**Hand-over after the visit to a refrigeration contractor**

Their fitters braze copper joints in plant rooms where a flame is no longer allowed. They need a hand-held, water-cooled induction heating head for their existing supply and cooler, which stand about 3 m away.

**The work**
- Pipes are 19 mm outside and fixed at both ends. The head must reach them from one side, with at least 2 mm free all round.
- A heat lasts up to 5 s, followed by at least as long a pause. It must stop when the finger lets go.
- Rooms are damp and reach 40 °C.

**Connections (given)**
- Power: 600 V, 100 A, 40 to 70 kHz, 10 kW peak, through two 8 mm cables.
- Control: 24 V, in a 6 mm cable with an earth core.
- Water: two hoses, 4.8 mm bore and 8 mm outside, at 4 bar, tested at 6 bar. The water is inhibited but conducts, so it must never touch 600 V metal. Grains of up to 2 mm get through the strainer.

**Handling**
- Two-handed. The second hand's hold must set at any angle round the body, without tools.
- Either hold takes a 100 N pull, and neither is over 50 mm across, button included.
- Body at most 115 mm across, second hold aside, to pass between pipe runs.
- At most 3.5 kg without cables and hoses.
- The heating coil wears and is changed on site without tools.

**Business**
- 150 a year. This is a premium tool: reliability comes before price.
- The maker is a small copper-working and induction equipment shop. It has no money for moulds, and heads are built by hand in small batches.

## Design

## A fixed pipe and conducting water

The pipe cannot be threaded through a closed coil, so the coil is a saddle, open below. A 25 mm opening leaves 3 mm round a 19 mm pipe.

The water conducts. Only an earthed, low-voltage circuit may be wetted, so the 600 V side must be dry and cooled through its insulation.

The head weighs 2.9 kg, or 28 N. The 100 N pull covers that and the drag of cables and hoses.

## Where 600 V becomes 1.5 kA

| Question | Taken | Alternative | Why it loses |
|---|---|---|---|
| Place of the transformer | in the head | in the supply | 3 m of leads at only 100 nH/m need 2π × 40 kHz × 0.3 µH × 1.5 kA = 113 V, before the coil gets any |
| Core | two 60 x 40 x 25 mm rings in line | one ring of equal section, 80 x 40 x 25 mm | with the same winding and housing round it, the body grows from 100 to about 120 mm; the limit is 115 |
| Coil | saddle | hinged ring | its opening joint must carry the full current at every heat |
| Coil fixing | one bar, two wing nuts | screws through the feet | needs a tool |
| Second hold | handle on a strap | handle screwed into the body | fixed angles only, and just 6 mm between barrel surface and transformer for a thread |

I estimate 75 nH for the coil and 18 nH for leakage. Together they are 0.023 Ω at 40 kHz. The supply is matched at 600 V / 100 A = 6 Ω, so the best ratio is √(6 / 0.023), about 16. I take 15 turns, which gives 40 V and 1.5 kA. At 70 kHz the same 40 V drives only about 1 kA.

Two rings have 500 mm² of section, about 78% of it metal. The flux density is 600 / (4.44 × 40 000 × 15 × 390 × 10⁻⁶) = 0.58 T. One ring would reach 1.15 T, close to saturation.

## One copper can, both turn and cooler

A 16 mm centre tube runs through the rings. With the rear cap, an 83 mm sleeve and the front plate it forms the single secondary turn and encloses the field. The can is earthed at the rear cap. The primary is insulated litz cable, separated from the can by its jacket and at least 1 mm of silicone cushion, potting or, in the rear cap's notch, air. The potting also carries heat to the copper.

Two output blocks behind the nose's front wall carry the poles, 1.5 mm apart. A laminate bush insulates the left block from the front plate, and a PTFE sheet separates the blocks.

Water has one path: centre tube, left block, coil, right block, return tube. With no branch, a blockage anywhere stops all flow. The narrowest place is the coil's bridge, 2.5 mm clear inside. Its wall is 1 mm because the inner face spans 11 mm: at 6 bar the bending stress is 0.6 × 11² / (2 × 1²) = 36 MPa. Over the same span a 0.6 mm wall would see 101 MPa, too much for soft copper. The cross tubes' 0.6 mm walls span 6.8 mm and see 0.6 × 6.8² / (2 × 0.6²) = 39 MPa. Annealed copper can start to yield at about 35 MPa, so neither wall is shown to hold: before release a plastic calculation must clear them, or they must be thicker.

## Changing the coil by hand

The coil's feet drop 1 mm into a window in the nose and meet the copper pads there. An O-ring in each pad is squeezed from 1.5 to 1.15 mm, and copper on copper is the stop.

A finger torque of 0.3 Nm gives 0.3 / (0.2 × 0.004) = 375 N per M4 wing nut. The bar's toe is 13.25 mm below the nuts and its heel 9.75 mm above, so each foot gets 750 × 9.75 / 23 / 2 = 159 N. Water at 6 bar pushes back with 23 N over a 7 mm ring, and the squeezed ring adds roughly 35 N. The heel passes through the nose onto the right block, so the bar clamps no plastic.

Two turns of the nuts free 1.4 mm and a spring lifts the bar. The coil comes forward out of the window and slides out to the right. Both studs stand in the earthed block.

## A second hold at any angle

The handle's saddle sits on the round barrel. A 25 mm strap wraps the barrel for 270° and leaves it at 45° to the handle on both sides, so a 100 N pull puts 100 / (2 cos 45°) = 71 N in the strap.

An eccentric cam pinches the strap. Its centre lies 5.5 mm behind the pin and the strap 14.5 mm below it, so it holds itself if friction exceeds 5.5 / 14.5 = 0.38. Notches in the cam and a rubber-faced strap are there for that. The pinch is then 71 / 0.38 = 187 N; with the strap's bend round the cam, I allow 250 N on the pin.

## A rear grip with five lines inside

The grip is 40 mm outside with a 33 mm bore, which passes two cables, two hoses and the control cable. Both splices between cables and winding lie in it too, behind the button. A two-part clamp in the 48 mm collar takes their pull. The button sits under the thumb, and its own spring opens the circuit.

## Pieces for 150 heads a year without moulds

| Pieces | Material | Process | What it asks of the shape |
|---|---|---|---|
| Nose, barrel, grip | ASA | filament printing, upright | cones of 45° at most, brass inserts for screws |
| Side handle, strap lock, cable clamp | PA12 | powder printing | open flanks, so powder leaves the hollow handle |
| Coil seat, clamp bar, foot insulator, pole bush | phenolic laminate | milling | rounded inside corners |
| Output blocks, coil feet, front plate, rear cap | copper | milling, drilling, tapping | straight water holes, one plugged |
| Sleeve, centre tube, return tube | copper | sawn from tube; first two also turned | 0.1 mm play for brazing |
| Arches, leads, cross tubes, bridge | copper | sawn, arches bent, holes drilled in a jig, brazed, epoxy coated | square ends |
| Coil end caps | copper | cut from sheet | plain rectangles |
| Hose barbs, gallery plug; pivot pin | brass; stainless 303 | turning | one bar diameter each |
| Separator; cushion; strap | PTFE; silicone; faced nylon webbing | cut flat | one thickness |
| Bar spring | stainless 304 | coiling | plain coil |

Bought: ring cores, litz cable, potting resin, splices, sealed button, hoses and clamps, O-rings, inserts, earth lug, cable tie and fasteners. The seat screws are non-magnetic stainless, so the coil's field heats them little.

## Building from the copper outwards

1. Braze the centre tube to the left block and slide on the bush. Braze front plate and return tube to the right block, and the sleeve to the front plate.
2. Thread the primary through the cores by hand.
3. Join the two brazed groups with the separator between them. Insert cushion and winding, then fit the rear cap with both pads on a surface plate, so that they end level.
4. Test for leaks and insulation, then pot. Bend the winding's tails inward and connect hoses and cables, already led through the grip.
5. Bond barrel to nose, slide the transformer in from behind, and screw it to the nose through the coil seat.
6. Fit grip and cable clamp.
7. Strap on the side handle; fit O-rings, spring, bar and coil.

## Check against the brief

| Target | Verdict |
|---|---|
| 19 mm pipe from one side, 2 mm free | met: 2.9 mm over the coating |
| Body up to 115 mm | met: 100 mm |
| Holds up to 50 mm | met: 48 mm at the collar, 46 mm over the button, about 41 mm corner to corner on the side handle |
| Up to 3.5 kg | met: 2.9 kg |
| Given cables and hoses | to be tested: all have room, but the return hose bends tightly behind the barrel |
| Water off 600 V metal | met: it touches only the 40 V circuit |
| 2 mm grains pass | met: 2.5 mm |
| 4 bar, tested at 6 bar | to be tested |
| Handle angle without tools | met for setting: the barrel is round and a thumb opens the lock; whether friction keeps the angle under load is to be tested |
| Coil change without tools | missed as drawn: wing nuts need no tool, but after heats they are too hot to touch; when open they also pass only about 1 mm behind the coil, so finger room is tight |
| 100 N on either hold | to be tested, above all the strap's friction |
| Brazing in heats of 5 s at half duty | to be tested, also with the 1 kA left at 70 kHz |
| Stops on release | met: momentary button |
| Damp, 40 °C | to be tested: winding, splices and button are sealed, but the nose has openings |
| Price | not costed |

The brass wing nuts stand close to the coil. I estimate they near 180 °C after about 10 s at full current, too hot for the laminate to bear for long. They must cool before a coil change. A fitter in a hurry would burn his fingers, so before release the nuts must give way to ones that the field does not heat, such as PEEK, that leave room for his fingers, and that keep them off the brass studs. Whether these hold 375 N, and how hot the studs still make them, has to be tested first. The model still has the brass nuts.

In the cone behind the barrel, the return hose would pass 5 mm from the axis of a splice, where their radii need 4 + 4.5 = 8.5 mm. The splices therefore lie in the straight part of the grip, 10 and 11 mm from this hose. Of the winding, only the tails share the cone with it: they need 2.9 + 4 = 6.9 mm and have about 7.7. The hose must shift 26.4 mm sideways within 48.5 mm, so its bends have a radius of (48.5² + 26.4²) / (4 × 26.4) = 29 mm at most. The first head must prove the runs, above all that this hose does not kink.

Still open:
- Held without pause, 1.5 kA would bring the sleeve to about 90 °C, too warm for the barrel's ribs. At half duty I expect about 60 °C. Nothing in the head enforces the pause, so I must ask the buyer whether the supply can; if not, the head needs a thermal switch.
- I expect 2.9 kW of loss and 2 L/min of water, a rise of 2900 / (4186 × 0.033) = 21 K. That is a lean flow, and the buyer has yet to say whether the cooler delivers it and carries off the heat.
- The soft coil bends under an estimated 20 to 30 N, so the head must not rest on it. Its own 28 N may be enough to do harm, so it needs a rest or guard that keeps weight off the coil; the model has none yet.

design.py (build123d, millimetres) builds the pieces and their assembly, and ends with product, the parts list, where each made piece names the folder of its shop programs. Its other words: bodies: what moves as one, the first standing still; joins: how the copies of a body hold; joints: a tree, each at 0 in the pose drawn; after: joints that move first; holds_by: the pair that keeps a setting, or hand, or load; flexible: thin and springy; stops: copies that meet at the end of a range; springs: their two ends; cables: drawn only; order: each copy with the way it comes from, and how far; show: about six seconds of the product at work; stands: false if it is held, hung or bolted down; comes_out: pulls right out; yearly: how many are made in a year; spec: the ratings, loads, sizes and flows of such a product. Part 1 of 2:

FILE: design.py
"""Hand-held induction heating head: a water-cooled 15:1 coaxial transformer with a saddle coil and a strap-on side handle."""
from math import acos, atan2, cos, degrees, radians, sin, tan

from build123d import *

# The head's pieces have their origin on its axis, in the nose's face; x runs back toward the grip.

# Housing
NOSE_R, BAND_R, BARREL_R, REAR_R, GRIP_R, COLLAR_R = 42, 50, 47.5, 49, 20, 24
BAND_X, SEAM_X, STEP_X, JOINT_X, CONE_X, NECK_X, COLLAR_X, END_X = 24, 38, 94, 130, 140, 185, 289, 307
FRONT_WALL, WALL, PLAY, M3_CLEAR, M4_CLEAR = 4, 3.5, 0.2, 3.4, 4.5
SOCKET_R, BORE_R, SPIGOT_BORE_R, BOND_X, SPIGOT_X, BOSS_L = 45, 44, 42.6, 28, 118, 12
RIB_X, RIB_W, RIBS = (38, 106), 4, 6  # they centre the transformer
LABEL_X, LABEL_L, LABEL_W, LABEL_DEPTH = 108, 21, 48, 0.8
KEY_L, KEY_W = 6.5, 6
SCREW_X, SCREW_SEAT_R, INSERT_R, SCREW_ANGLES = 124, 47.2, 44.6, (30, -30, 150, -150)
BUTTON_X, BUTTON_Z, BUTTON_NUT_Z, BUTTON_D, BUTTON_GAP, STROKE = 200.5, 19, 14, 12, 0.5, 1.8
BUTTON_NUT_AF, BUTTON_NUT_T = 14, 2
COLLAR_SCREW_X, COLLAR_SEAT_R = 297.5, 22.2
CLAMP_X, CLAMP_R, CLAMP_SCREW_Z, CLAMP_SEAT = 293, 20.5, 15.5, 5  # strain relief
CABLE_D, CABLE_Z, CONTROL_D, CABLE_BITE, HOSE_R, HOSE_ANGLE = 8, 8, 6, 0.8, 12.2, 35

# Coil mounting. The left pole is the transformer's centre tube, so the mounting's middle lies PORT_Y beside the head's axis.
PORT_Y, POLE_GAP, PORT_D, PLATE_T = 10, 1.5, 3.2, 8
PAD_X, PAD_Z, PAD_R, FOOT_T, FOOT_CHAMFER = 1, (-5, 11), 2.5, 4, 0.5  # the pads lie sunk in the nose, whose window locates the coil's feet
RING_MOUTH, RING_DEPTH, RING_ANGLE = 6.6, 1.15, 60  # a half dovetail keeps each O-ring, squeezed by 23%
SEAT_Y, SEAT_Z, NOTCH_Y, STOP_Z, SEAT_R, NOTCH_R = (-29.5, 19.5), (-15, 26), -13, 2, 4, 2
BLOCK_SCREWS, NOSE_SCREW, SINK_D, SEAT_SINK = [(-7.5, -10), (15, -10)], (-21, 16), 6.5, 3.5
BAR_W, BAR_Z, BAR_R, SLOPE_Z, STUD_Y, STUD_Z, STUD_L = 38, (3, 28), 3, 12.5, 10.5, 17, 30
TOE_H, TOE_T, HEEL_W, HEEL_Z, RELIEF, RELIEF_Z, STUD_DEPTH, STUD_HOLE, SCREW_HOLE = 1.5, 2, 16, 25.5, 0.5, 12, 9, 13, 10
SPRING_D, SPRING_WIRE, SPRING_L, SPRING_FREE, SPRING_POCKET = 5, 0.5, 8, 12, 5.6  # holds the loosened bar open
NUT_TURN, STUD_PITCH = 720, 0.7
POLE_W, PAD_H, FOOT_X, LIFT = 2 * PORT_Y - POLE_GAP, PAD_Z[1] - PAD_Z[0], PAD_X - FOOT_T, STUD_PITCH * NUT_TURN / 360
RING_FLOOR = RING_MOUTH + 2 * RING_DEPTH / tan(radians(RING_ANGLE))
SIDES = (-1, 1)
STUDS = [(PORT_Y + s * STUD_Y, STUD_Z) for s in SIDES]

# Work coil: an opening of 25 for pipes of 19; y from the mounting's middle
TUBE, TUBE_WALL, WATER_HOLE, CAP_T = 4, 0.6, 2.6, 0.76
ARCH_X, ARCH_Y, ARCH_Z, ARCH_R, ARCH_SWEEP, REAR_LEG, FRONT_LEG = -37.5, 14.5, 10.5, 14.5, 155, 7, 6
BRIDGE_H, BRIDGE_T, BRIDGE_WALL = 13, 4.5, 1  # a wall for 6 bar in annealed copper
CROSS_W, CROSS_H, CROSS_Y, LEAD_SOCKET, LEAD_PLAY, RELIEF_PITCH, TIE_X = 5, 8, 2, 2.5, 0.1, 3.1, -14.5
COIL_Y, CROSS_X, CROSS_Z = ARCH_Y + TUBE / 2, ARCH_X + ARCH_R, ARCH_Z - REAR_LEG - CROSS_H / 2
LEAD_X = CROSS_X + CROSS_W / 2
LEAD_L = FOOT_X + LEAD_SOCKET - LEAD_X
BRIDGE_HOLE = (FRONT_LEG - BRIDGE_H) / 2

# Transformer: 600 V, 100 A in; 40 V, 1.5 kA out at 40 kHz (0.58 T). Centre tube, rear cap, sleeve and front plate are the earthed secondary turn.
# The water has one way: centre tube, left block, work coil, right block, return tube
PLATE_X, FRONT_T, CAP_X, REAR_T, SLEEVE_END = 26, 4.76, 111, 6.35, 118
SLEEVE_D, SLEEVE_WALL, SLEEVE_SEAT_D, SLEEVE_SEAT_L, FIT = 83, 1.5, 80.6, 8, 0.1
CAP_SCREW_ANGLES, WAY_Y, WAY_Z, WAY_R, EARTH_Y, LUG_L = range(50, 311, 52), 10.5, (-10, 21), 4, -24, 14
CENTRE_D, CENTRE_SOCKET, CENTRE_THREAD, CENTRE_PITCH, CENTRE_END, WATER_BORE = 16, 6, 12, 1.5, 127, 6
RETURN_D, RETURN_Y, RETURN_SOCKET, RETURN_END = 8, 35.4, 3, 119
BUSH_T, BUSH_D, BUSH_CHAMFER, CUSHION_T = 2, 19, 0.8, 1
LEFT_Y, BLOCK_Z, ARM_Y, ARM_Z, BLOCK_R = -12.5, -14, (-5.5, 24), (13, 29), 4.5
EAR_X, EAR_Y, EAR_HALF, DOWEL, DOWEL_D, DOWEL_L = 15.5, (30, 40.5), 5.5, (PORT_Y, 22), 4, 8
GALLERY_X, GALLERY_D, PLUG_D, PLUG_L = 19.5, 4, 5, 2
CORE_OD, CORE_ID, CORE_H = 62, 38, 26.5  # a 60 x 40 x 25 ring at its largest over the coating
TURNS, PITCH, FIRST_LEG, PRIMARY_D, JACKET_BITE, TAIL_X, SPLICE_D, SPLICE_L, SPLICE_GRIP = 15, 22, 26, 5.8, 0.1, 224, 9, 30, 12
TAIL_BEND, TAIL_ENDS = (148, 180), [(10, 4), (0, -CABLE_Z)]  # the tails turn inward behind the rear cap, so that the splices lie in the grip's straight part and pass its button
HOSE_ID, HOSE_OD, HOSE_CLAMP_W, BARB_L, BARB_D, BARB_COLLAR, BARB_SHANK = 4.8, 8, 5, 14, 5.4, 1.5, 5
OUTER_R, INNER_R = (CORE_OD + PRIMARY_D) / 2 - JACKET_BITE, (CORE_ID - PRIMARY_D) / 2 + JACKET_BITE
CENTRE_X, POT_X, CAP_END = PLATE_X - BUSH_T - CENTRE_SOCKET, PLATE_X + FRONT_T, CAP_X + REAR_T
BARBS = [(CENTRE_END, 0, 0), (RETURN_END, RETURN_Y, 0)]

# Side handle: origin on the barrel's axis, in the middle of the strap; points are (y, z)
HANDLE_X, DROOP = 81, 4.5
FORK_W, CHEEK_X, BAND_HALF, HEEL_HALF = 26, 27, 28, 23.5
TIP_Y, CORNER_Y, BACK_Y, SADDLE_Z, BACK_Z = -32, -61.5, -81.5, 38, 10
HANDLE_W, HANDLE_H, HANDLE_R, HANDLE_TOP, HANDLE_END, HOLLOW_Y = 38, 37, 14, 16.5, -186, -85
WINDOW_Y, WINDOW_Z, TRUSS_YS, POST_Y, EYE_Y, EYE_D = -92, (-6.5, 4.5), (-110, -134), -176, -157, 18
DIMPLE_YS, DIMPLE_R, DIMPLE_DEPTH, PANEL_Y, PANEL_W, PANEL_L = (-94.5, -159), 12, 2, -126, 17, 41
FLANK_POCKETS = [[(-52, -16), (-58, 0), (-67, -3), (-62, -11)], [(-67, -10), (-73, 2), (-77, -10)]]
PIN, PIN_D, PIN_SEAT, PIN_END, PIN_NOTCH = Vector(-66.5, 18.5), 5, 20.5, 26, 15
PIN_HOLE, PIN_HEAD_D, PIN_HEAD_T, CLIP_GROOVE_D, CLIP_GROOVE_W = 5.2, 9, 1.5, 4, 0.8  # groove for a DIN 6799 clip, size 4
STRAP_W, STRAP_T, STRAP_END, FLOOR_Z, STRAP_BITE, PINCH = 25, 2, -200, 2, 0.1, 0.45
ANCHOR_ANGLE, ANCHOR_L, ANCHOR_AT, ANCHOR_PITCH = 225, 43, 33, 12
LOCK_W, LOCK_HOME, LOCK_OPEN, THROW, TAB_W = 25.4, -5, 20, 5.5, 3.5
TEETH, TOOTH_FROM, TOOTH_PITCH, TOOTH_H = 7, -98, 8, 0.6
LOCK_TOP, LOCK_BACK, LOCK_HEEL = [(-57.5, 36.5), (-61.5, 36.5)], Vector(-74, 19.5), Vector(-75.5, 3)
CAM, CAM_R = PIN - Vector(THROW, 0), PIN.Y - FLOOR_Z - STRAP_T + PINCH
WRAP_R, BEND_R, BEND_AT = BARREL_R - STRAP_BITE + STRAP_T / 2, CAM_R + STRAP_T / 2, CAM + Vector(0, PINCH)
LEAVE = degrees(atan2(BEND_AT.Y, BEND_AT.X) - acos((WRAP_R + BEND_R) / BEND_AT.length))
STRAP_RUN = (BEND_AT.length**2 - (WRAP_R + BEND_R) ** 2) ** 0.5
WRAP, STRAP_BEND, STRAP_TAIL = 360 + LEAVE - ANCHOR_ANGLE, LEAVE - 90, BEND_AT.X - STRAP_END

ON_FLOOR = (Align.CENTER, Align.CENTER, Align.MIN)
ALONG_X, AGAINST_X = Location(Plane.YZ), Location(Plane.YZ) * Rot(0, 180, 0)
ANCHOR = Rot(ANCHOR_ANGLE - 90, 0, 0) * Pos(0, 0, WRAP_R - STRAP_T / 2)  # z outward, y along the strap's fixed end


def radial(angle, r):
    return Rot(angle, 0, 0) * Pos(SCREW_X, 0, r)


def leg(k, x):
    """A point on the primary's k-th leg: even legs lie outside the core, odd ones in its bore."""
    r, angle = INNER_R if k % 2 else OUTER_R, radians(FIRST_LEG + k * PITCH / 2)
    return Vector(x, r * cos(angle), r * sin(angle))


TURN_R = (leg(1, 0) - leg(0, 0)).length / 2
CORE_X, LAST_LEG = POT_X + CUSHION_T + PRIMARY_D / 2 + TURN_R, 2 * TURNS - 1
TAILS = [Vector(TAIL_X, *place) for place in TAIL_ENDS]


def make_nose():
    with BuildPart() as nose:
        with BuildSketch() as section:
            Polygon((0, 0), (FRONT_WALL, 0), (FRONT_WALL, 38.8), (10, 38.8), (20, SOCKET_R), (BOND_X, SOCKET_R), (BOND_X, BARREL_R + PLAY),
                    (SEAM_X, BARREL_R + PLAY), (SEAM_X, BAND_R - 1), (SEAM_X - 3, BAND_R), (BAND_X, BAND_R), (12, NOSE_R), (3, NOSE_R), (0, NOSE_R - 2.5), align=None)
            for corner, radius in (((3, NOSE_R), 3), ((12, NOSE_R), 12), ((BAND_X, BAND_R), 5)):
                fillet(section.vertices().sort_by_distance((*corner, 0))[0], radius)
        revolve(axis=Axis.X)
        with BuildSketch(Plane.YZ), Locations(NOSE_SCREW):
            Circle(4.5)
        extrude(amount=BOSS_L)
        with BuildSketch(Plane.YZ):
            with Locations((PORT_Y, sum(PAD_Z) / 2)):
                RectangleRounded(2 * (POLE_W + PLAY) + POLE_GAP, PAD_H + 2 * PLAY, PAD_R)
            with Locations((PORT_Y, (HEEL_Z + BAR_Z[1]) / 2)):  # the bar's heel passes through, so that no printed wall is clamped
                Rectangle(HEEL_W + 1, BAR_Z[1] - HEEL_Z + 1)
            with Locations(*STUDS):
                Circle(M4_CLEAR / 2)
            with Locations((PORT_Y, STUD_Z)):
                Circle(SPRING_POCKET / 2)
            with Locations(*BLOCK_SCREWS):
                Circle(M3_CLEAR / 2)
            with Locations(NOSE_SCREW):
                Circle(2)
        extrude(amount=BOSS_L, mode=Mode.SUBTRACT)
    return nose.part


def make_barrel():
    with BuildPart() as barrel:
        with BuildSketch() as section:
            Polygon((BOND_X, SOCKET_R), (BOND_X + 1, BORE_R), (SPIGOT_X - 2, BORE_R), (SPIGOT_X - 1, SOCKET_R), (JOINT_X, SOCKET_R),
                    (JOINT_X, REAR_R - 0.4), (JOINT_X - 0.4, REAR_R), (STEP_X, REAR_R), (STEP_X, BARREL_R), (BOND_X, BARREL_R), align=None)
            fillet(section.vertices().sort_by_distance((STEP_X, REAR_R, 0))[0], 0.8)
        revolve(axis=Axis.X)
        with BuildSketch(*[Plane.XY.rotated((k * 360 / RIBS, 0, 0)) for k in range(RIBS)]):
            Polygon((RIB_X[0], SLEEVE_D / 2 + PLAY), (RIB_X[1] - 5, SLEEVE_D / 2 + PLAY), (RIB_X[1], SOCKET_R), (RIB_X[0], SOCKET_R), align=None)
        extrude(amount=RIB_W / 2, both=True)
        with BuildPart(mode=Mode.SUBTRACT):  # recess for the rating label; its front wall slopes
            with BuildSketch(), Locations((LABEL_X, 0)):
                RectangleRounded(LABEL_L, LABEL_W, 3)
            extrude(amount=REAR_R)
            with BuildSketch():
                start, floor = LABEL_X - LABEL_L / 2, REAR_R - LABEL_DEPTH
                Polygon((start, 0), (JOINT_X, 0), (JOINT_X, floor), (start + 1.5, floor), (start, REAR_R + 0.2), align=None)
            revolve(axis=Axis.X, mode=Mode.SUBTRACT)
        with BuildSketch(), Locations((JOINT_X, 0)):
            SlotOverall(2 * (KEY_L + PLAY), KEY_W + 2 * PLAY)
        extrude(amount=REAR_R, mode=Mode.SUBTRACT)
        with Locations(*[radial(a, SCREW_SEAT_R) for a in SCREW_ANGLES]):
            Cylinder(4.2, 4, align=ON_FLOOR, mode=Mode.SUBTRACT)
            Hole(M4_CLEAR / 2, 4)
    return barrel.part


def make_grip():
    with BuildPart() as grip:
        with BuildSketch() as section:
            bore = GRIP_R - WALL
            Polygon((SPIGOT_X, SPIGOT_BORE_R), (CONE_X + 2, SPIGOT_BORE_R), (NECK_X - 1, bore),
                    (CLAMP_X - 4, bore), (CLAMP_X, CLAMP_R), (END_X, CLAMP_R), (END_X, COLLAR_R), (COLLAR_X, COLLAR_R), (COLLAR_X, GRIP_R), (NECK_X, GRIP_R),
                    (CONE_X, REAR_R), (JOINT_X, REAR_R), (JOINT_X, SOCKET_R - PLAY), (SPIGOT_X, SOCKET_R - PLAY), align=None)
            for corner, radius in (((CONE_X, REAR_R), 15), ((NECK_X, GRIP_R), 12), ((COLLAR_X, COLLAR_R), 2.5), ((END_X, COLLAR_R), 1.5)):
                fillet(section.vertices().sort_by_distance((*corner, 0))[0], radius)
        revolve(axis=Axis.X)
        with BuildPart():  # key
            with BuildSketch(Plane.XY.offset(BORE_R - 0.5)), Locations((JOINT_X, 0)):
                SlotOverall(2 * KEY_L, KEY_W)
            extrude(amount=8)
            Cylinder(REAR_R, 2 * JOINT_X, rotation=(0, 90, 0), mode=Mode.INTERSECT)
        with Locations(*[radial(a, INSERT_R - 8) for a in SCREW_ANGLES]):  # blind bosses: their floors keep the screws off the leads
            Cylinder(5, 7.5, align=ON_FLOOR)
            with Locations((0, 0, 1.2)):
                Cylinder(2.5, 8, align=ON_FLOOR, mode=Mode.SUBTRACT)
        with Locations((BUTTON_X, 0, BUTTON_NUT_Z - BUTTON_NUT_T)):
            Cylinder(10, 5, align=ON_FLOOR)
            Hole(BUTTON_D / 2 + 0.1, 10)
        with BuildSketch(Plane.XY.offset(BUTTON_NUT_Z)), Locations((BUTTON_X, 0)):  # holds the nut while the button is screwed in from outside
            RegularPolygon(BUTTON_NUT_AF / 2 + PLAY, 6, major_radius=False)
        extrude(amount=-BUTTON_NUT_T, mode=Mode.SUBTRACT)
        with Locations((BUTTON_X, 0, BUTTON_Z)):
            Cylinder(8.7, 3, align=ON_FLOOR, mode=Mode.SUBTRACT)
        with Locations(*[half * collar_screw(COLLAR_SEAT_R) for half in HALVES]):
            Cylinder(3.1, WALL, align=ON_FLOOR, mode=Mode.SUBTRACT)
            Hole(M3_CLEAR / 2, WALL)
    return grip.part


HALVES = [Rot(0, 0, 0), Rot(180, 0, 0)]


def collar_screw(r):
    return Pos(COLLAR_SCREW_X, r, 0) * Rot(-90, 0, 0)


def clamp_screw(y):
    return Pos((CLAMP_X + END_X) / 2, y, CLAMP_SCREW_Z) * Rot(-90, 0, 0)


def make_cable_clamp():  # two halves are screwed shut on the cables, then pushed into the collar
    with BuildPart() as clamp:
        with BuildSketch(Plane.YZ.offset(CLAMP_X)):
            Circle(CLAMP_R - PLAY)
            split(bisect_by=Plane.YZ)
            with GridLocations(0, 2 * CABLE_Z, 1, 2):
                Circle((CABLE_D - CABLE_BITE) / 2, mode=Mode.SUBTRACT)
            Circle((CONTROL_D - CABLE_BITE) / 2, mode=Mode.SUBTRACT)
            with PolarLocations(2 * HOSE_R, 1, -HOSE_ANGLE):
                SlotCenterToCenter(2 * HOSE_R, HOSE_OD - PLAY, mode=Mode.SUBTRACT)
        extrude(amount=END_X - CLAMP_X)
        with Locations(clamp_screw(CLAMP_SEAT)):
            Cylinder(3.1, CLAMP_R, align=ON_FLOOR, mode=Mode.SUBTRACT)
            Hole(M3_CLEAR / 2, CLAMP_SEAT)
        with Locations(collar_screw(CLAMP_R - PLAY), HALVES[1] * clamp_screw(0)):
            Hole(2, 6)
    return clamp.part


def make_coil_seat():
    floor = PAD_Z[0] - PLAY
    with BuildPart() as seat:
        with BuildSketch(Plane.YZ) as outline:
            Polygon((SEAT_Y[0], SEAT_Z[0]), (SEAT_Y[1], SEAT_Z[0]), (SEAT_Y[1], floor), (NOTCH_Y, floor), (NOTCH_Y, SEAT_Z[1]), (SEAT_Y[0], SEAT_Z[1]), align=None)
            fillet(outline.vertices().group_by(Axis.X)[0], SEAT_R)
            fillet(outline.vertices().filter_by_position(Axis.X, NOTCH_Y, SEAT_Y[1]), NOTCH_R)
        extrude(amount=-PLATE_T)
        with BuildSketch(Plane.YZ) as stop:  # stops the coil in front of the pads
            Polygon((0, floor), (-POLE_W / 2, floor), (-POLE_W / 2, STOP_Z), (NOTCH_Y, STOP_Z), (NOTCH_Y, SEAT_Z[1] / 2), (NOTCH_Y - 1, SEAT_Z[1] / 2), (NOTCH_Y - 1, floor - 1), (0, floor - 1), align=None)
            fillet([stop.vertices().sort_by_distance((*corner, 0))[0] for corner in ((-POLE_W / 2, floor), (NOTCH_Y, STOP_Z))], NOTCH_R)
        extrude(amount=-FOOT_T)
        with Locations(*[Pos(-PLATE_T, y, z) * AGAINST_X for y, z in (*BLOCK_SCREWS, NOSE_SCREW)]):
            CounterBoreHole(M3_CLEAR / 2, SINK_D / 2, SEAT_SINK)
    return seat.part


def make_clamp_bar():
    with BuildPart() as bar:
        with BuildSketch(Plane.XZ):
            Polygon((FOOT_X - TOE_T, BAR_Z[0]), (FOOT_X, BAR_Z[0]), (FOOT_X, BAR_Z[0] + TOE_H), (FOOT_X - RELIEF, BAR_Z[0] + TOE_H), (FOOT_X - RELIEF, RELIEF_Z),
                    (-RELIEF, RELIEF_Z), (-RELIEF, BAR_Z[1]), (-PLATE_T, BAR_Z[1]), (-PLATE_T, SLOPE_Z), align=None)
        extrude(amount=BAR_W / 2, both=True)
        with BuildSketch(Plane.YZ), Locations((0, sum(BAR_Z) / 2)):
            RectangleRounded(BAR_W, BAR_Z[1] - BAR_Z[0], BAR_R)
        extrude(amount=-PLATE_T, mode=Mode.INTERSECT)
        with Locations((-RELIEF, 0, HEEL_Z)):
            Box(RELIEF + FRONT_WALL, HEEL_W, BAR_Z[1] - HEEL_Z, align=(Align.MIN, Align.CENTER, Align.MIN))
        with Locations(*[Pos(0, s * STUD_Y, STUD_Z) * ALONG_X for s in SIDES]):
            Hole(M4_CLEAR / 2)
        with Locations(Pos(0, 0, STUD_Z) * ALONG_X):
            Hole(SPRING_POCKET / 2, SPRING_L - FRONT_WALL)
    return bar.part


def make_bar_spring():
    return ring(SPRING_D, SPRING_D - 2 * SPRING_WIRE, SPRING_L)


def make_coil_foot():
    with BuildPart() as foot:
        with BuildSketch(), Locations((0, sum(PAD_Z) / 2)):
            RectangleRounded(POLE_W, PAD_H, PAD_R)
        extrude(amount=FOOT_T)
        Hole(TUBE / 2 - TUBE_WALL)
        chamfer(foot.edges().group_by(Axis.Z)[0] + foot.faces().sort_by(Axis.Z)[-1].outer_wire().edges(), FOOT_CHAMFER)  # lead-ins for bar, window and O-rings
        with BuildSketch(Plane.XY.offset(FOOT_T)):  # the lead's socket, with relieved corners
            Rectangle(TUBE + LEAD_PLAY, TUBE + LEAD_PLAY)
            with GridLocations(RELIEF_PITCH, RELIEF_PITCH, 2, 2):
                Circle(0.8)
        extrude(amount=-LEAD_SOCKET, mode=Mode.SUBTRACT)
    return foot.part

ARCH_HOLE = Rot(0, 180 - ARCH_SWEEP, 0) * Pos(-ARCH_R - TUBE / 2, 0, -FRONT_LEG / 2) * AGAINST_X


def make_arch():
    with BuildPart() as arch:
        with BuildLine(Plane.XZ):
            Line((ARCH_R, -REAR_LEG), (ARCH_R, 0))
            bow = CenterArc((0, 0), ARCH_R, 0, ARCH_SWEEP)
            PolarLine(bow @ 1, FRONT_LEG, ARCH_SWEEP + 90)
        with BuildSketch(Plane.XY.offset(-REAR_LEG)), Locations((ARCH_R, 0)):
            Rectangle(TUBE, TUBE)
            Rectangle(TUBE - 2 * TUBE_WALL, TUBE - 2 * TUBE_WALL, mode=Mode.SUBTRACT)
        sweep()
        with Locations(ARCH_HOLE):
            Hole(WATER_HOLE / 2, TUBE / 2)
    return arch.part

def coil_tube(width, height, length, holes=(), wall=TUBE_WALL):
    """Rectangular copper tube along y, with water holes through one wall."""
    with BuildPart() as tube:
        with BuildSketch(Plane.XZ):
            Rectangle(width, height)
            Rectangle(width - 2 * wall, height - 2 * wall, mode=Mode.SUBTRACT)
        extrude(amount=length / 2, both=True)
        for place in holes:
            with Locations(place):
                Hole(WATER_HOLE / 2, 2 * wall)
    return tube.part


BRIDGE_HOLES = [Pos(BRIDGE_T / 2, s * ARCH_Y, BRIDGE_HOLE) * ALONG_X for s in (-1, 1)]
CROSS_L, CROSS_MID = COIL_Y - CROSS_Y, (COIL_Y + CROSS_Y) / 2


def cross_holes(side):
    return [Pos(0, side * (ARCH_Y - CROSS_MID), CROSS_H / 2), Pos(CROSS_W / 2, side * (PORT_Y - CROSS_MID), -CROSS_Z) * ALONG_X]


def make_bridge():
    return coil_tube(BRIDGE_T, BRIDGE_H, 2 * COIL_Y, BRIDGE_HOLES, BRIDGE_WALL)


def make_cross_tube(side):
    return coil_tube(CROSS_W, CROSS_H, CROSS_L, cross_holes(side))


def make_lead():
    return coil_tube(TUBE, TUBE, LEAD_L)


def make_tube_cap(width, height):
    with BuildPart() as cap:
        Box(width, height, CAP_T, align=ON_FLOOR)
    return cap.part


def make_foot_insulator():  # it stays below both faces of the feet
    back, front = PAD_X - FOOT_CHAMFER, FOOT_X + FOOT_CHAMFER
    with BuildPart() as insulator:
        with BuildSketch() as outline:
            Polygon((back, PAD_Z[0]), (back, PAD_Z[1]), (front, PAD_Z[1]), (front, STOP_Z), (-PLATE_T - 1, STOP_Z), (-PLATE_T - 1, PAD_Z[0]), align=None)
            fillet(outline.vertices().group_by(Axis.X)[0], 3)
            fillet(outline.vertices().sort_by_distance((front, STOP_Z, 0))[0], 1.2)
        extrude(amount=POLE_GAP)
    return insulator.part


def left_outline(right):
    with BuildSketch() as outline, Locations((LEFT_Y, BLOCK_Z)):
        RectangleRounded(right - LEFT_Y, PAD_Z[1] - BLOCK_Z, PAD_R, align=Align.MIN)
    return outline.sketch


RIGHT_CORNERS = [(POLE_W / 2 + POLE_GAP, ARM_Z[0]), (POLE_W / 2 + POLE_GAP, BLOCK_Z), (EAR_Y[0] - 3, BLOCK_Z), (EAR_Y[1], -EAR_HALF), (EAR_Y[1], EAR_HALF),
                 (ARM_Y[1], ARM_Z[1]), (ARM_Y[0], ARM_Z[1]), (ARM_Y[0], ARM_Z[0])]


def right_outline():
    with BuildSketch() as outline:
        Polygon(*RIGHT_CORNERS, align=None)
        fillet(outline.vertices(), BLOCK_R)
    return outline.sketch


def output_block(outline, end, y, port_end, screw):
    """What both blocks have: a body behind the nose's wall, a pad with its water port and O-ring seat, and a tapped hole."""
    with BuildPart() as block:
        with BuildSketch(Plane.YZ.offset(FRONT_WALL)):
            add(outline)
        extrude(amount=end - FRONT_WALL)
        with BuildSketch(Plane.YZ.offset(PAD_X)), Locations((y, sum(PAD_Z) / 2)):
            RectangleRounded(POLE_W, PAD_H, PAD_R)
        extrude(amount=FRONT_WALL - PAD_X)
        with Locations(Pos(PAD_X, y, 0) * ALONG_X):
            Cone(RING_MOUTH / 2, RING_FLOOR / 2, RING_DEPTH, align=ON_FLOOR, mode=Mode.SUBTRACT)
            Cylinder(PORT_D / 2, port_end - PAD_X, align=ON_FLOOR, mode=Mode.SUBTRACT)
        with Locations(Pos(FRONT_WALL, *screw) * AGAINST_X):
            Hole(1.5, SCREW_HOLE)
    return block.part


def make_left_output_block():
    with BuildPart() as block:
        add(output_block(left_outline(POLE_W / 2), PLATE_X - BUSH_T, 0, CENTRE_X, BLOCK_SCREWS[0]))
        with Locations(Pos(PLATE_X - BUSH_T, 0, 0) * ALONG_X):
            Hole((CENTRE_D + FIT) / 2, CENTRE_SOCKET)
    return block.part


GALLERY = Pos(GALLERY_X, EAR_Y[1], 0) * Rot(-90, 0, 0)
GALLERY_L = EAR_Y[1] - 2 * PORT_Y + 1


def make_right_output_block():  # its arm takes both studs, so that both wing nuts are earthed and cooled
    with BuildPart() as block:
        add(output_block(right_outline(), PLATE_X, 2 * PORT_Y, GALLERY_X, BLOCK_SCREWS[1]))
        with Locations((0, EAR_Y[0], 0)):
            Box(EAR_X, EAR_Y[1], SLEEVE_D, align=(Align.MIN, Align.MIN, Align.CENTER), mode=Mode.SUBTRACT)
        with Locations(GALLERY):
            CounterBoreHole(GALLERY_D / 2, PLUG_D / 2, PLUG_L, GALLERY_L)
        with Locations(Pos(PLATE_X, RETURN_Y, 0) * ALONG_X):
            CounterBoreHole(GALLERY_D / 2, (RETURN_D + FIT) / 2, RETURN_SOCKET, PLATE_X - GALLERY_X)
        with Locations(Pos(PLATE_X, *DOWEL) * ALONG_X):
            Hole((DOWEL_D + FIT) / 2, DOWEL_L / 2)
        with Locations(*[Pos(FRONT_WALL, *stud) * AGAINST_X for stud in STUDS]):
            Hole(2, STUD_HOLE)
    return block.part


def make_gallery_plug():
    with BuildPart() as plug:
        Cylinder((PLUG_D - FIT) / 2, PLUG_L, align=ON_FLOOR)
    return plug.part


def make_pole_bush():
    with BuildPart() as bush:
        with BuildSketch():
            add(left_outline(BUSH_D / 2 + 1))
        extrude(amount=-BUSH_T)
        Cylinder(BUSH_D / 2, FRONT_T, align=ON_FLOOR)
        with Locations(Pos(0, 0, -BUSH_T) * Rot(180, 0, 0)):
            CounterSinkHole((CENTRE_D + FIT) / 2, (CENTRE_D + FIT) / 2 + BUSH_CHAMFER, counter_sink_angle=90)
    return bush.part


def make_pole_separator():
    front, top = PAD_X + FOOT_CHAMFER, ARM_Z[0] - BLOCK_R
    with BuildPart() as separator:
        with BuildSketch():
            Polygon((front, PAD_Z[0]), (FRONT_WALL, PAD_Z[0]), (FRONT_WALL, BLOCK_Z), (PLATE_X - BUSH_T, BLOCK_Z), (PLATE_X - BUSH_T, top), (front, top), align=None)
        extrude(amount=POLE_GAP)
    return separator.part


def make_front_plate():
    with BuildPart() as plate:
        Cylinder((SLEEVE_SEAT_D - FIT) / 2, FRONT_T, align=ON_FLOOR)
        for place, d in (((0, 0), BUSH_D), ((RETURN_Y, 0), RETURN_D), (DOWEL, DOWEL_D)):
            with Locations(place):
                Hole((d + FIT) / 2)
    return plate.part


def cap_screws(d):
    """Places round the rear cap's rim, at a diameter; z0 is the cap's inner face."""
    return [Rot(0, 0, a) * Pos(d / 2, 0, REAR_T / 2) * Rot(0, 90, 0) for a in CAP_SCREW_ANGLES]


def make_sleeve():
    with BuildPart() as sleeve:
        with Locations((0, 0, PLATE_X - CAP_X)):
            add(ring(SLEEVE_D, SLEEVE_D - 2 * SLEEVE_WALL, SLEEVE_END - PLATE_X))
            Cylinder(SLEEVE_SEAT_D / 2, FRONT_T, align=ON_FLOOR, mode=Mode.SUBTRACT)
        with Locations((0, 0, SLEEVE_END - CAP_X)):
            Hole(SLEEVE_SEAT_D / 2, SLEEVE_SEAT_L)
        with Locations(*cap_screws(SLEEVE_D)):
            Hole(M3_CLEAR / 2, 2 * SLEEVE_WALL)
    return sleeve.part


def make_rear_cap():  # leads, return tube and potting go through its notch
    with BuildPart() as cap:
        with BuildSketch():
            Circle((SLEEVE_SEAT_D - FIT) / 2)
            with Locations((WAY_Y, WAY_Z[0])):
                RectangleRounded(SLEEVE_D, WAY_Z[1] - WAY_Z[0], WAY_R, align=Align.MIN, mode=Mode.SUBTRACT)
        extrude(amount=REAR_T)
        Hole(CENTRE_THREAD / 2 + FIT)
        with Locations((EARTH_Y, 0)):
            Hole(2)
        with Locations(*cap_screws(SLEEVE_SEAT_D - FIT)):
            Hole(1.5, SCREW_HOLE)
    return cap.part


CENTRE_TAIL = [(CENTRE_THREAD / 2 - 1.2, CENTRE_END), (CENTRE_THREAD / 2, CENTRE_END - 1.2), (CENTRE_THREAD / 2, CAP_X), (CENTRE_D / 2, CAP_X)]


def make_centre_tube():  # a nut draws the rear cap against its shoulder
    with BuildPart() as tube:
        with BuildSketch(Plane.XZ):
            Polygon((WATER_BORE / 2, CENTRE_END), *CENTRE_TAIL, (CENTRE_D / 2, CENTRE_X), (WATER_BORE / 2, CENTRE_X), align=None)
        revolve(axis=Axis.Z)
    return tube.part


RETURN_L = RETURN_END - PLATE_X + RETURN_SOCKET


def make_return_tube():
    return ring(RETURN_D, WATER_BORE, RETURN_L)


BARB_END = BARB_COLLAR + BARB_L
BARB = [(HOSE_ID / 2 - 0.1, BARB_END), (BARB_D / 2, BARB_END - 4), (HOSE_ID / 2, BARB_END - 5), (HOSE_ID / 2, BARB_COLLAR), (RETURN_D / 2, BARB_COLLAR)]


def make_hose_barb():  # for 3/16 inch hose
    shank = (WATER_BORE - FIT) / 2
    with BuildPart() as fitting:
        with BuildSketch(Plane.XZ):
            Polygon((PORT_D / 2, BARB_END), *BARB, (RETURN_D / 2, 0), (shank, 0), (shank, -BARB_SHANK), (PORT_D / 2, -BARB_SHANK), align=None)
        revolve(axis=Axis.Z)
    return fitting.part


def make_cushion():  # the winding stands on it
    return ring(CORE_OD - 1, CORE_ID, CUSHION_T)


def swung(point):
    """Where a point of the lock lies when it is open."""
    return PIN + (point - PIN).rotate(Axis.Z, -LOCK_OPEN)


def make_side_handle():
    with BuildPart() as handle:
        for flank in ([(CHEEK_X, 0), (CHEEK_X, SADDLE_Z)], [(HEEL_HALF, -SADDLE_Z), (BAND_HALF, BACK_Z)]):  # upper cheeks, then the tapered lower jaws
            with BuildPart() as jaws:
                with BuildSketch(Plane.YZ) as saddle:
                    Polygon((TIP_Y, SADDLE_Z), (CORNER_Y, SADDLE_Z), (BACK_Y, BACK_Z), (BACK_Y, -BACK_Z), (CORNER_Y, -SADDLE_Z), (TIP_Y, -SADDLE_Z), align=None)
                    fillet(saddle.vertices().filter_by_position(Axis.X, BACK_Y, CORNER_Y), 5)
                extrude(amount=HANDLE_W, both=True)
                with BuildSketch(Plane.XZ):
                    Polygon(*flank, *[(-x, z) for x, z in flank[::-1]], align=None)
                extrude(amount=-HANDLE_END, mode=Mode.INTERSECT)
                fillet([e for face in jaws.faces().sort_by(lambda f: abs(f.center().X))[-2:] for e in face.edges()], 1.2)
        for y, grow in ((-70, 7), (-81, 3.5), (-87, 0.9), (-95, 0)):  # the neck flares into the saddle
            with BuildSketch(Plane.XZ.offset(-y)), Locations((0, HANDLE_TOP - HANDLE_H / 2)):
                RectangleRounded(HANDLE_W + 2 * grow, HANDLE_H + grow / 2, HANDLE_R)
        neck = loft()
        with BuildPart() as grip:
            extrude(neck.faces().sort_by(Axis.Y)[0], amount=neck.faces().sort_by(Axis.Y)[0].center().Y - HANDLE_END)
            fillet(grip.edges().group_by(Axis.Y)[0], HANDLE_R - 0.5)
        with BuildPart(mode=Mode.SUBTRACT) as hollow:
            with BuildSketch(Plane.XZ.offset(-HOLLOW_Y)), Locations((0, HANDLE_TOP - HANDLE_H / 2)):
                RectangleRounded(HANDLE_W - 2 * WALL, HANDLE_H - 2 * WALL, HANDLE_R - WALL)
            extrude(amount=HOLLOW_Y - HANDLE_END - WALL)
            fillet(hollow.edges().group_by(Axis.Y)[0], HANDLE_R - WALL - 0.5)
        with BuildPart(mode=Mode.SUBTRACT):  # open flanks, braced by ribs
            with BuildSketch(Plane.YZ):
                with Locations((WINDOW_Y, sum(WINDOW_Z) / 2)):
                    RectangleRounded(-HANDLE_END, WINDOW_Z[1] - WINDOW_Z[0], 2, align=(Align.MAX, Align.CENTER))
                with Locations((EYE_Y, 0)):
                    Circle(EYE_D / 2)
                with Locations(*[Pos(y + s * 4, 0) * Rot(0, 0, -s * 30) for y in TRUSS_YS for s in (-1, 1)], Pos(POST_Y, 0)):
                    Rectangle(2, 18, mode=Mode.SUBTRACT)
            extrude(amount=HANDLE_W, both=True)
        for y in DIMPLE_YS:  # thumb rests
            centre = Vector(0, y, HANDLE_TOP + DIMPLE_R - DIMPLE_DEPTH)
            with BuildSketch(Plane(centre)):
                Ellipse(2 * DIMPLE_R, DIMPLE_R)
                split(bisect_by=Plane.XZ)
            revolve(axis=Axis(centre, (1, 0, 0)), mode=Mode.SUBTRACT)
        with BuildSketch(Plane.XY.offset(HANDLE_TOP - 1)), Locations((0, PANEL_Y)):
            RectangleRounded(PANEL_W, PANEL_L, 2.5)
        extrude(amount=2, mode=Mode.SUBTRACT)
        with BuildSketch(Plane.YZ):  # the fork: room for lock and strap; its sloping back stops the open lock
            heel, stop, slot = swung(LOCK_HEEL), swung(LOCK_BACK * 0.6 + LOCK_HEEL * 0.4), FLOOR_Z + STRAP_T + 1
            Polygon((0, FLOOR_Z), (0, 2 * SADDLE_Z), (stop.X, 2 * SADDLE_Z), stop, heel, (heel.X, slot), (HANDLE_END, slot), (HANDLE_END, FLOOR_Z), align=None)
        extrude(amount=FORK_W / 2, both=True, mode=Mode.SUBTRACT)
        with Locations(ANCHOR):  # slot and seat for the strap's fixed end
            Box(FORK_W, 2 * (ANCHOR_L + 2), 40, align=ON_FLOOR, mode=Mode.SUBTRACT)
            Box(FORK_W, ANCHOR_L, 20, mode=Mode.SUBTRACT)
        with Locations(*anchor_screws(0)):
            Hole(2.5, 7.5)
        with BuildSketch(Plane.YZ.offset(PIN_SEAT)), Locations(PIN - Vector(15, 0)):
            SlotCenterToCenter(30, PIN_NOTCH)
        notch = extrude(amount=10, mode=Mode.SUBTRACT)
        with BuildSketch(Plane.YZ.offset(CHEEK_X - 4)):
            for pocket in FLANK_POCKETS:
                Polygon(*pocket[::-1], align=None)
        pockets = extrude(amount=10, mode=Mode.SUBTRACT)
        mirror([notch, pockets], about=Plane.YZ, mode=Mode.SUBTRACT)
        with Locations(Pos(0, PIN.X, PIN.Y) * ALONG_X):
            Hole(PIN_HOLE / 2)
        with Locations(ALONG_X):  # the saddle fits the barrel on both sides of its step
            Cylinder(BARREL_R, 2 * HANDLE_W, mode=Mode.SUBTRACT)
        with Locations(Pos(STEP_X - HANDLE_X - PLAY, 0, 0) * ALONG_X):
            Cylinder(REAR_R, HANDLE_W, align=ON_FLOOR, mode=Mode.SUBTRACT)
    return handle.part


def anchor_screws(z):
    return [ANCHOR * Pos(s * ANCHOR_PITCH / 2, ANCHOR_AT, z) for s in (-1, 1)]


def make_strap_lock():  # a toothed cam of 21 degrees: the strap's pull drags it tighter, a push on its top frees it
    with BuildPart() as lock:
        with BuildSketch(Plane.YZ) as profile:
            Polygon((CAM.X + CAM_R, LOCK_HEEL.Y), (CAM.X + CAM_R, CAM.Y), *LOCK_TOP, LOCK_BACK, LOCK_HEEL, align=None)
            with BuildSketch(mode=Mode.INTERSECT), Locations(CAM):
                Circle(CAM_R)
                Rectangle(2 * CAM_R, 2 * CAM_R, align=(Align.CENTER, Align.MIN))
            fillet(profile.vertices().group_by(Axis.Y)[-1], 1.5)
            fillet(profile.vertices().sort_by_distance(LOCK_BACK)[0], 6)
            with Locations(CAM), PolarLocations(CAM_R, TEETH, TOOTH_FROM, TEETH * TOOTH_PITCH):
                Polygon((-TOOTH_H, 0.5), (TOOTH_H, -2), (TOOTH_H, 0.8), align=None, mode=Mode.SUBTRACT)
        extrude(amount=LOCK_W / 2, both=True)
        with BuildSketch(Plane.YZ):  # thumb tab; it lands on the neck at the end of the cam's reserve
            Polygon((-66, 26.5), (-75.5, 26), (-78, 24), (-78, 18.7), (-70, 18.7), align=None)
        extrude(amount=TAB_W / 2, both=True)
        with Locations(Pos(0, PIN.X, PIN.Y) * ALONG_X):
            Hole(PIN_HOLE / 2)
    return lock.part


PIN_GROOVE = -2 * PIN_SEAT - 0.5
PIN_PROFILE = [(PIN_D / 2 - 0.5, -PIN_SEAT - PIN_END), (PIN_D / 2, 0.5 - PIN_SEAT - PIN_END), (PIN_D / 2, PIN_GROOVE - CLIP_GROOVE_W), (CLIP_GROOVE_D / 2, PIN_GROOVE - CLIP_GROOVE_W),
               (CLIP_GROOVE_D / 2, PIN_GROOVE), (PIN_D / 2, PIN_GROOVE), (PIN_D / 2, 0), (PIN_HEAD_D / 2, 0), (PIN_HEAD_D / 2, PIN_HEAD_T)]


def make_pivot_pin():
    with BuildPart() as pin:
        with BuildSketch(Plane.XZ):
            Polygon((0, PIN_PROFILE[0][1]), *PIN_PROFILE, (0, PIN_HEAD_T), align=None)
        revolve(axis=Axis.Z)
    return pin.part


def make_strap():  # three-ply nylon webbing faced with chloroprene, 25 x 2
    with BuildPart() as strap:
        with BuildLine(mode=Mode.PRIVATE) as path:
            Line((STRAP_END, FLOOR_Z + STRAP_T / 2), (BEND_AT.X, FLOOR_Z + STRAP_T / 2))
            bend = CenterArc(BEND_AT, BEND_R, -90, STRAP_BEND)
            run = PolarLine(bend @ 1, STRAP_RUN, STRAP_BEND)
            wrap = JernArc(run @ 1, run % 1, WRAP_R, -WRAP)
            PolarLine(wrap @ 1, ANCHOR_L, ANCHOR_ANGLE - 90)
        with BuildSketch(Plane.XZ.offset(-STRAP_END)), Locations((0, FLOOR_Z + STRAP_T / 2)):
            Rectangle(STRAP_W, STRAP_T)
        sweep(path=Plane.YZ * path.wire())
        with Locations(*anchor_screws(0)):
            Hole(M4_CLEAR / 2, 2 * STRAP_T)
    return strap.part


# Bought parts
def ring(outside, bore, length):
    with BuildPart() as part:
        Cylinder(outside / 2, length, align=ON_FLOOR)
        Hole(bore / 2)
    return part.part


def make_insert(d, length):
    with BuildPart() as insert:
        Cylinder((d + 1) / 2, length, align=(Align.CENTER, Align.CENTER, Align.MAX))
        Hole(d / 2)
    return insert.part


def make_screw(d, length, head_d, head_h, key, edge):
    with BuildPart() as screw:
        Cylinder(head_d / 2, head_h, align=ON_FLOOR)
        fillet(screw.edges().sort_by(Axis.Z)[-1], edge)
        Cylinder(d / 2, length, align=(Align.CENTER, Align.CENTER, Align.MAX))
        with BuildSketch(Plane.XY.offset(head_h)):
            RegularPolygon(key / 2, 6, major_radius=False)
        extrude(amount=-0.6 * head_h, mode=Mode.SUBTRACT)
    return screw.part


def make_stud():
    with BuildPart() as stud:
        Cylinder(2, STUD_L, align=(Align.CENTER, Align.CENTER, Align.MAX))
    return stud.part


def make_wing_nut():
    with BuildPart() as nut:
        Cone(4, 3.2, 5.2, align=ON_FLOOR)
        with BuildSketch(Plane.XZ) as wings:
            Polygon((2.5, 1), (7.5, 4.5), (10, 9), (7, 10.4), (2.5, 5), align=None)
            fillet(wings.vertices().group_by(Axis.X)[-2:][1], 1.5)
            mirror(about=Plane.YZ)
        extrude(amount=0.8, both=True)
        Hole(2)
    return nut.part


def make_o_ring():
    with BuildPart() as seal:
        Torus(2.75, 0.75)
    return seal.part


def make_e_clip():
    with BuildPart() as clip:
        add(ring(9, CLIP_GROOVE_D, 0.7))
        Box(3.3, 5, 2, align=(Align.CENTER, Align.MIN, Align.CENTER), mode=Mode.SUBTRACT)
    return clip.part


def make_hose_clamp():
    with BuildPart() as clamp:
        Cylinder(HOSE_OD / 2 + 0.4, HOSE_CLAMP_W, align=ON_FLOOR)
        Box(3, HOSE_OD / 2 + 2.5, HOSE_CLAMP_W, align=(Align.CENTER, Align.MIN, Align.MIN))
        Hole(HOSE_OD / 2 - 0.2)
    return clamp.part


def make_earth_lug():
    with BuildPart() as lug:
        add(ring(8, 4.3, 0.8))
        with Locations((3, 0, 0)):
            Box(LUG_L - 3, 4, 0.8, align=(Align.MIN, Align.CENTER, Align.MIN))
        with Locations(Pos(LUG_L - 6, 0, 2.5) * ALONG_X):
            Cylinder(2.4, 6, align=ON_FLOOR)
    return lug.part

def make_primary():  # insulated litz wire, threaded through the cores by hand
    front, rear, jog = CORE_X, CORE_X + 2 * CORE_H, (OUTER_R - INNER_R) / 2
    with BuildPart() as primary:
        with BuildLine():
            start = leg(0, SLEEVE_END + 1)
            middle, end = (start + leg(0, 0).normalized() * -k * jog + Vector(k * jog, 0, 0) for k in (1, 2))
            (near, far), (last, turned) = [(Vector(TAIL_BEND[0], p.Y, p.Z), Vector(TAIL_BEND[1], *q)) for p, q in zip((end, leg(LAST_LEG, 0)), TAIL_ENDS)]
            Line(TAILS[0], far)
            bend = TangentArc(far, (far + near) * 0.5, tangent=(-1, 0, 0))
            TangentArc(bend @ 1, near, tangent=bend % 1)
            Line(near, end)
            TangentArc(end, middle, tangent=(-1, 0, 0))
            TangentArc(middle, start, tangent=leg(0, 0))
            for k in range(LAST_LEG):
                a, b = (front, rear) if k % 2 else (rear, front)
                Line(leg(k, a) if k else start, leg(k, b))
                TangentArc(leg(k, b), leg(k + 1, b), tangent=(b - a, 0, 0))
            Line(leg(LAST_LEG, front), last)
            bend = TangentArc(last, (last + turned) * 0.5, tangent=(1, 0, 0))
            TangentArc(bend @ 1, turned, tangent=bend % 1)
            Line(turned, TAILS[1])
        with BuildSketch(Plane(TAILS[0], z_dir=(-1, 0, 0))):
            Circle(PRIMARY_D / 2)
        sweep()
    return primary.part


def make_potting(*contents):  # poured in up to the rear cap
    with BuildPart() as potting:
        with Locations(Pos(POT_X, 0, 0) * ALONG_X):
            add(ring(SLEEVE_D - 2 * SLEEVE_WALL, CENTRE_D, CAP_X - POT_X))
        add(contents, mode=Mode.SUBTRACT)
    return potting.part


def make_cable_splice():
    with BuildPart() as splice:
        Cylinder(SPLICE_D / 2, SPLICE_L, align=ON_FLOOR)
        Cylinder(PRIMARY_D / 2, SPLICE_GRIP, align=ON_FLOOR, mode=Mode.SUBTRACT)
    return splice.part


def make_cable_tie():
    with BuildPart() as tie:
        with BuildSketch():
            RectangleRounded(TUBE + 2, TUBE + 2, 1)
            Rectangle(TUBE, TUBE, mode=Mode.SUBTRACT)
        extrude(amount=1.25, both=True)
        with BuildSketch(Plane.YZ.offset(TUBE / 2 + 0.5)), Locations((-1.5, 0)):
            RectangleRounded(5.5, 5, 1.5)
        extrude(amount=3.5)
        with Locations((TUBE / 2 + 2.2, 0, 0)):
            Box(1.4, 10, 2.6, mode=Mode.SUBTRACT)
    return tie.part


def make_button_body():
    with BuildPart() as body:
        Cone(8.5, 7, 4.5, align=ON_FLOOR)
        with Locations((0, 0, 1.5)), PolarLocations(8, 14):
            Cylinder(0.9, 3, align=ON_FLOOR, mode=Mode.SUBTRACT)
        Cylinder(BUTTON_D / 2, 11, align=(Align.CENTER, Align.CENTER, Align.MAX))
        with Locations((0, 0, -12.5)), GridLocations(0, 5, 1, 2):
            Box(2.5, 0.6, 3)
        with Locations((0, 0, BUTTON_GAP)):
            Cylinder(5.6, 5, align=ON_FLOOR, mode=Mode.SUBTRACT)
    return body.part


def make_button_cap():
    with BuildPart() as cap:
        Cylinder(5.5, 4.5, align=ON_FLOOR)
        fillet(cap.edges().sort_by(Axis.Z)[-1], 1.5)
    return cap.part


def make_nut(d, across_flats, height):
    with BuildPart() as nut:
        with BuildSketch():
            RegularPolygon(across_flats / 2, 6, major_radius=False)
            Circle(d / 2, mode=Mode.SUBTRACT)
        extrude(amount=height)
    return nut.part


def make_dowel():
    with BuildPart() as dowel:
        Cylinder(DOWEL_D / 2, DOWEL_L, align=ON_FLOOR)
    return dowel.part


HEAD = Pos(0, 0, BAND_R)
MOUNT = HEAD * Pos(0, PORT_Y, 0)
CAP = HEAD * Pos(CAP_X, 0, 0) * ALONG_X
EARTH = CAP * Pos(EARTH_Y, 0, REAR_T) * Rot(0, 0, 90)
SIDE = HEAD * Pos(HANDLE_X, 0, 0) * Rot(DROOP, 0, 0)
PIVOT = SIDE * Pos(0, PIN.X, PIN.Y)
BRIDGE = MOUNT * Pos(ARCH_X, 0, ARCH_Z) * Rot(0, 180 - ARCH_SWEEP, 0) * Pos(-ARCH_R, 0, 0)
BRIDGE_MID = Pos(-(TUBE + BRIDGE_T) / 2, 0, BRIDGE_H / 2 - FRONT_LEG)
BUTTON = HEAD * Pos(BUTTON_X, 0, BUTTON_Z)
NUTS = [HEAD * Pos(-PLATE_T, *stud) * AGAINST_X for stud in STUDS]
SPRING = MOUNT * Pos(FRONT_WALL, 0, STUD_Z) * AGAINST_X
HOSE_L = BARB_L + 2

if __name__ == "__main__":
    foot, arch, lead, hose_barb, cable_clamp = make_coil_foot(), make_arch(), make_lead(), make_hose_barb(), make_cable_clamp()
    m4_screw, m4_insert, m3_insert = make_screw(4, 8, 7.6, 2.2, 2.5, 1.9), make_insert(4, 6), make_insert(3, 5)
    m3_screw, m3_short, m3_long = make_screw(3, 6, 5.7, 1.65, 2, 1.4), make_screw(3, 10, 5.5, 3, 2.5, 0.3), make_screw(3, 16, 5.5, 3, 2.5, 0.3)
    cores = [Pos(CORE_X + k * CORE_H, 0, 0) * ALONG_X * ring(CORE_OD, CORE_ID, CORE_H) for k in (0, 1)]
    primary, cushion, return_at = make_primary(), Pos(POT_X, 0, 0) * ALONG_X * make_cushion(), Pos(PLATE_X - RETURN_SOCKET, RETURN_Y, 0) * ALONG_X
    potting = make_potting(*cores, primary, cushion, return_at * Cylinder(RETURN_D / 2, RETURN_L, align=ON_FLOOR))
    assembly = Compound(children=[
        HEAD * make_nose(),  # Nose-1
        HEAD * make_barrel(),  # Barrel-1
        HEAD * make_grip(),  # Grip-1
        *[HEAD * half * cable_clamp for half in HALVES],  # Cable clamp
        *[HEAD * radial(a, SCREW_SEAT_R) * m4_screw for a in SCREW_ANGLES],  # M4 screw
        *[SIDE * p * m4_screw for p in anchor_screws(STRAP_T + 0.8)],  # M4 screw
        *[HEAD * radial(a, INSERT_R) * m4_insert for a in SCREW_ANGLES],  # M4 insert
        *[SIDE * p * m4_insert for p in anchor_screws(0)],  # M4 insert
        *[SIDE * p * ring(9, 4.3, 0.8) for p in anchor_screws(STRAP_T)],  # Washer
        *[HEAD * half * clamp_screw(CLAMP_SEAT) * m3_short for half in HALVES],  # Clamp screw
        *[HEAD * half * collar_screw(COLLAR_SEAT_R) * m3_screw for half in HALVES],  # Collar screw
        *[HEAD * half * p * m3_insert for half in HALVES for p in (collar_screw(CLAMP_R - PLAY), HALVES[1] * clamp_screw(0))],  # M3 insert
        HEAD * Pos(0, *NOSE_SCREW) * AGAINST_X * m3_insert,  # M3 insert-5
        BUTTON * make_button_body(),  # Button body-1
        BUTTON * Pos(0, 0, BUTTON_GAP + STROKE) * make_button_cap(),  # Button cap-1
        HEAD * Pos(BUTTON_X, 0, BUTTON_NUT_Z - BUTTON_NUT_T) * make_nut(BUTTON_D, BUTTON_NUT_AF, BUTTON_NUT_T),  # Button nut-1
        HEAD * make_coil_seat(),  # Coil seat-1
        *[HEAD * Pos(SEAT_SINK - PLATE_T, y, z) * AGAINST_X * m3_long for y, z in (*BLOCK_SCREWS, NOSE_SCREW)],  # Seat screw
        MOUNT * make_clamp_bar(),  # Clamp bar-1
        SPRING * make_bar_spring(),  # Bar spring-1
        *[HEAD * Pos(FRONT_WALL + STUD_DEPTH - STUD_L, *stud) * AGAINST_X * make_stud() for stud in STUDS],  # Stud
        *[p * Rot(0, 0, 65) * make_wing_nut() for p in NUTS],  # Wing nut
        *[MOUNT * Pos(PAD_X + RING_DEPTH / 2, s * PORT_Y, 0) * ALONG_X * make_o_ring() for s in SIDES],  # O-ring
        *[MOUNT * Pos(PAD_X, s * PORT_Y, 0) * AGAINST_X * foot for s in SIDES],  # Coil foot
        MOUNT * Pos(0, POLE_GAP / 2, 0) * Rot(90, 0, 0) * make_foot_insulator(),  # Foot insulator-1
        *[MOUNT * Pos(LEAD_X + LEAD_L / 2, s * PORT_Y, 0) * Rot(0, 0, 90) * lead for s in SIDES],  # Lead
        MOUNT * Pos(CROSS_X, -CROSS_MID, CROSS_Z) * make_cross_tube(-1),  # Left cross tube-1
        MOUNT * Pos(CROSS_X, CROSS_MID, CROSS_Z) * make_cross_tube(1),  # Right cross tube-1
        *[MOUNT * Pos(CROSS_X, s * CROSS_MID + e * CROSS_L / 2, CROSS_Z) * Rot(-90 * e, 0, 0) * make_tube_cap(CROSS_W, CROSS_H) for s in SIDES for e in SIDES],  # Cross cap
        *[MOUNT * Pos(ARCH_X, s * ARCH_Y, ARCH_Z) * arch for s in SIDES],  # Arch
        *[BRIDGE * Pos(0, s * ARCH_Y, -FRONT_LEG - CAP_T) * make_tube_cap(TUBE, TUBE) for s in SIDES],  # Arch cap
        BRIDGE * BRIDGE_MID * make_bridge(),  # Bridge-1
        *[BRIDGE * BRIDGE_MID * Pos(0, s * COIL_Y, 0) * Rot(-90 * s, 0, 0) * make_tube_cap(BRIDGE_T, BRIDGE_H) for s in SIDES],  # Bridge cap
        MOUNT * Pos(TIE_X, -PORT_Y, 0) * AGAINST_X * make_cable_tie(),  # Cable tie-1
        HEAD * make_left_output_block(),  # Left output block-1
        HEAD * make_right_output_block(),  # Right output block-1
        HEAD * GALLERY * Pos(0, 0, -PLUG_L) * make_gallery_plug(),  # Gallery plug-1
        HEAD * Pos(PLATE_X - DOWEL_L / 2, *DOWEL) * ALONG_X * make_dowel(),  # Dowel-1
        MOUNT * Pos(0, POLE_GAP / 2, 0) * Rot(90, 0, 0) * make_pole_separator(),  # Pole separator-1
        HEAD * Pos(PLATE_X, 0, 0) * ALONG_X * make_pole_bush(),  # Pole bush-1
        HEAD * Pos(PLATE_X, 0, 0) * ALONG_X * make_front_plate(),  # Front plate-1
        HEAD * ALONG_X * make_centre_tube(),  # Centre tube-1
        HEAD * return_at * make_return_tube(),  # Return tube-1
        CAP * make_sleeve(),  # Sleeve-1
        CAP * make_rear_cap(),  # Rear cap-1
        CAP * Pos(0, 0, REAR_T) * Rot(0, 0, 30) * make_nut(CENTRE_THREAD, 18, 6),  # Centre nut-1
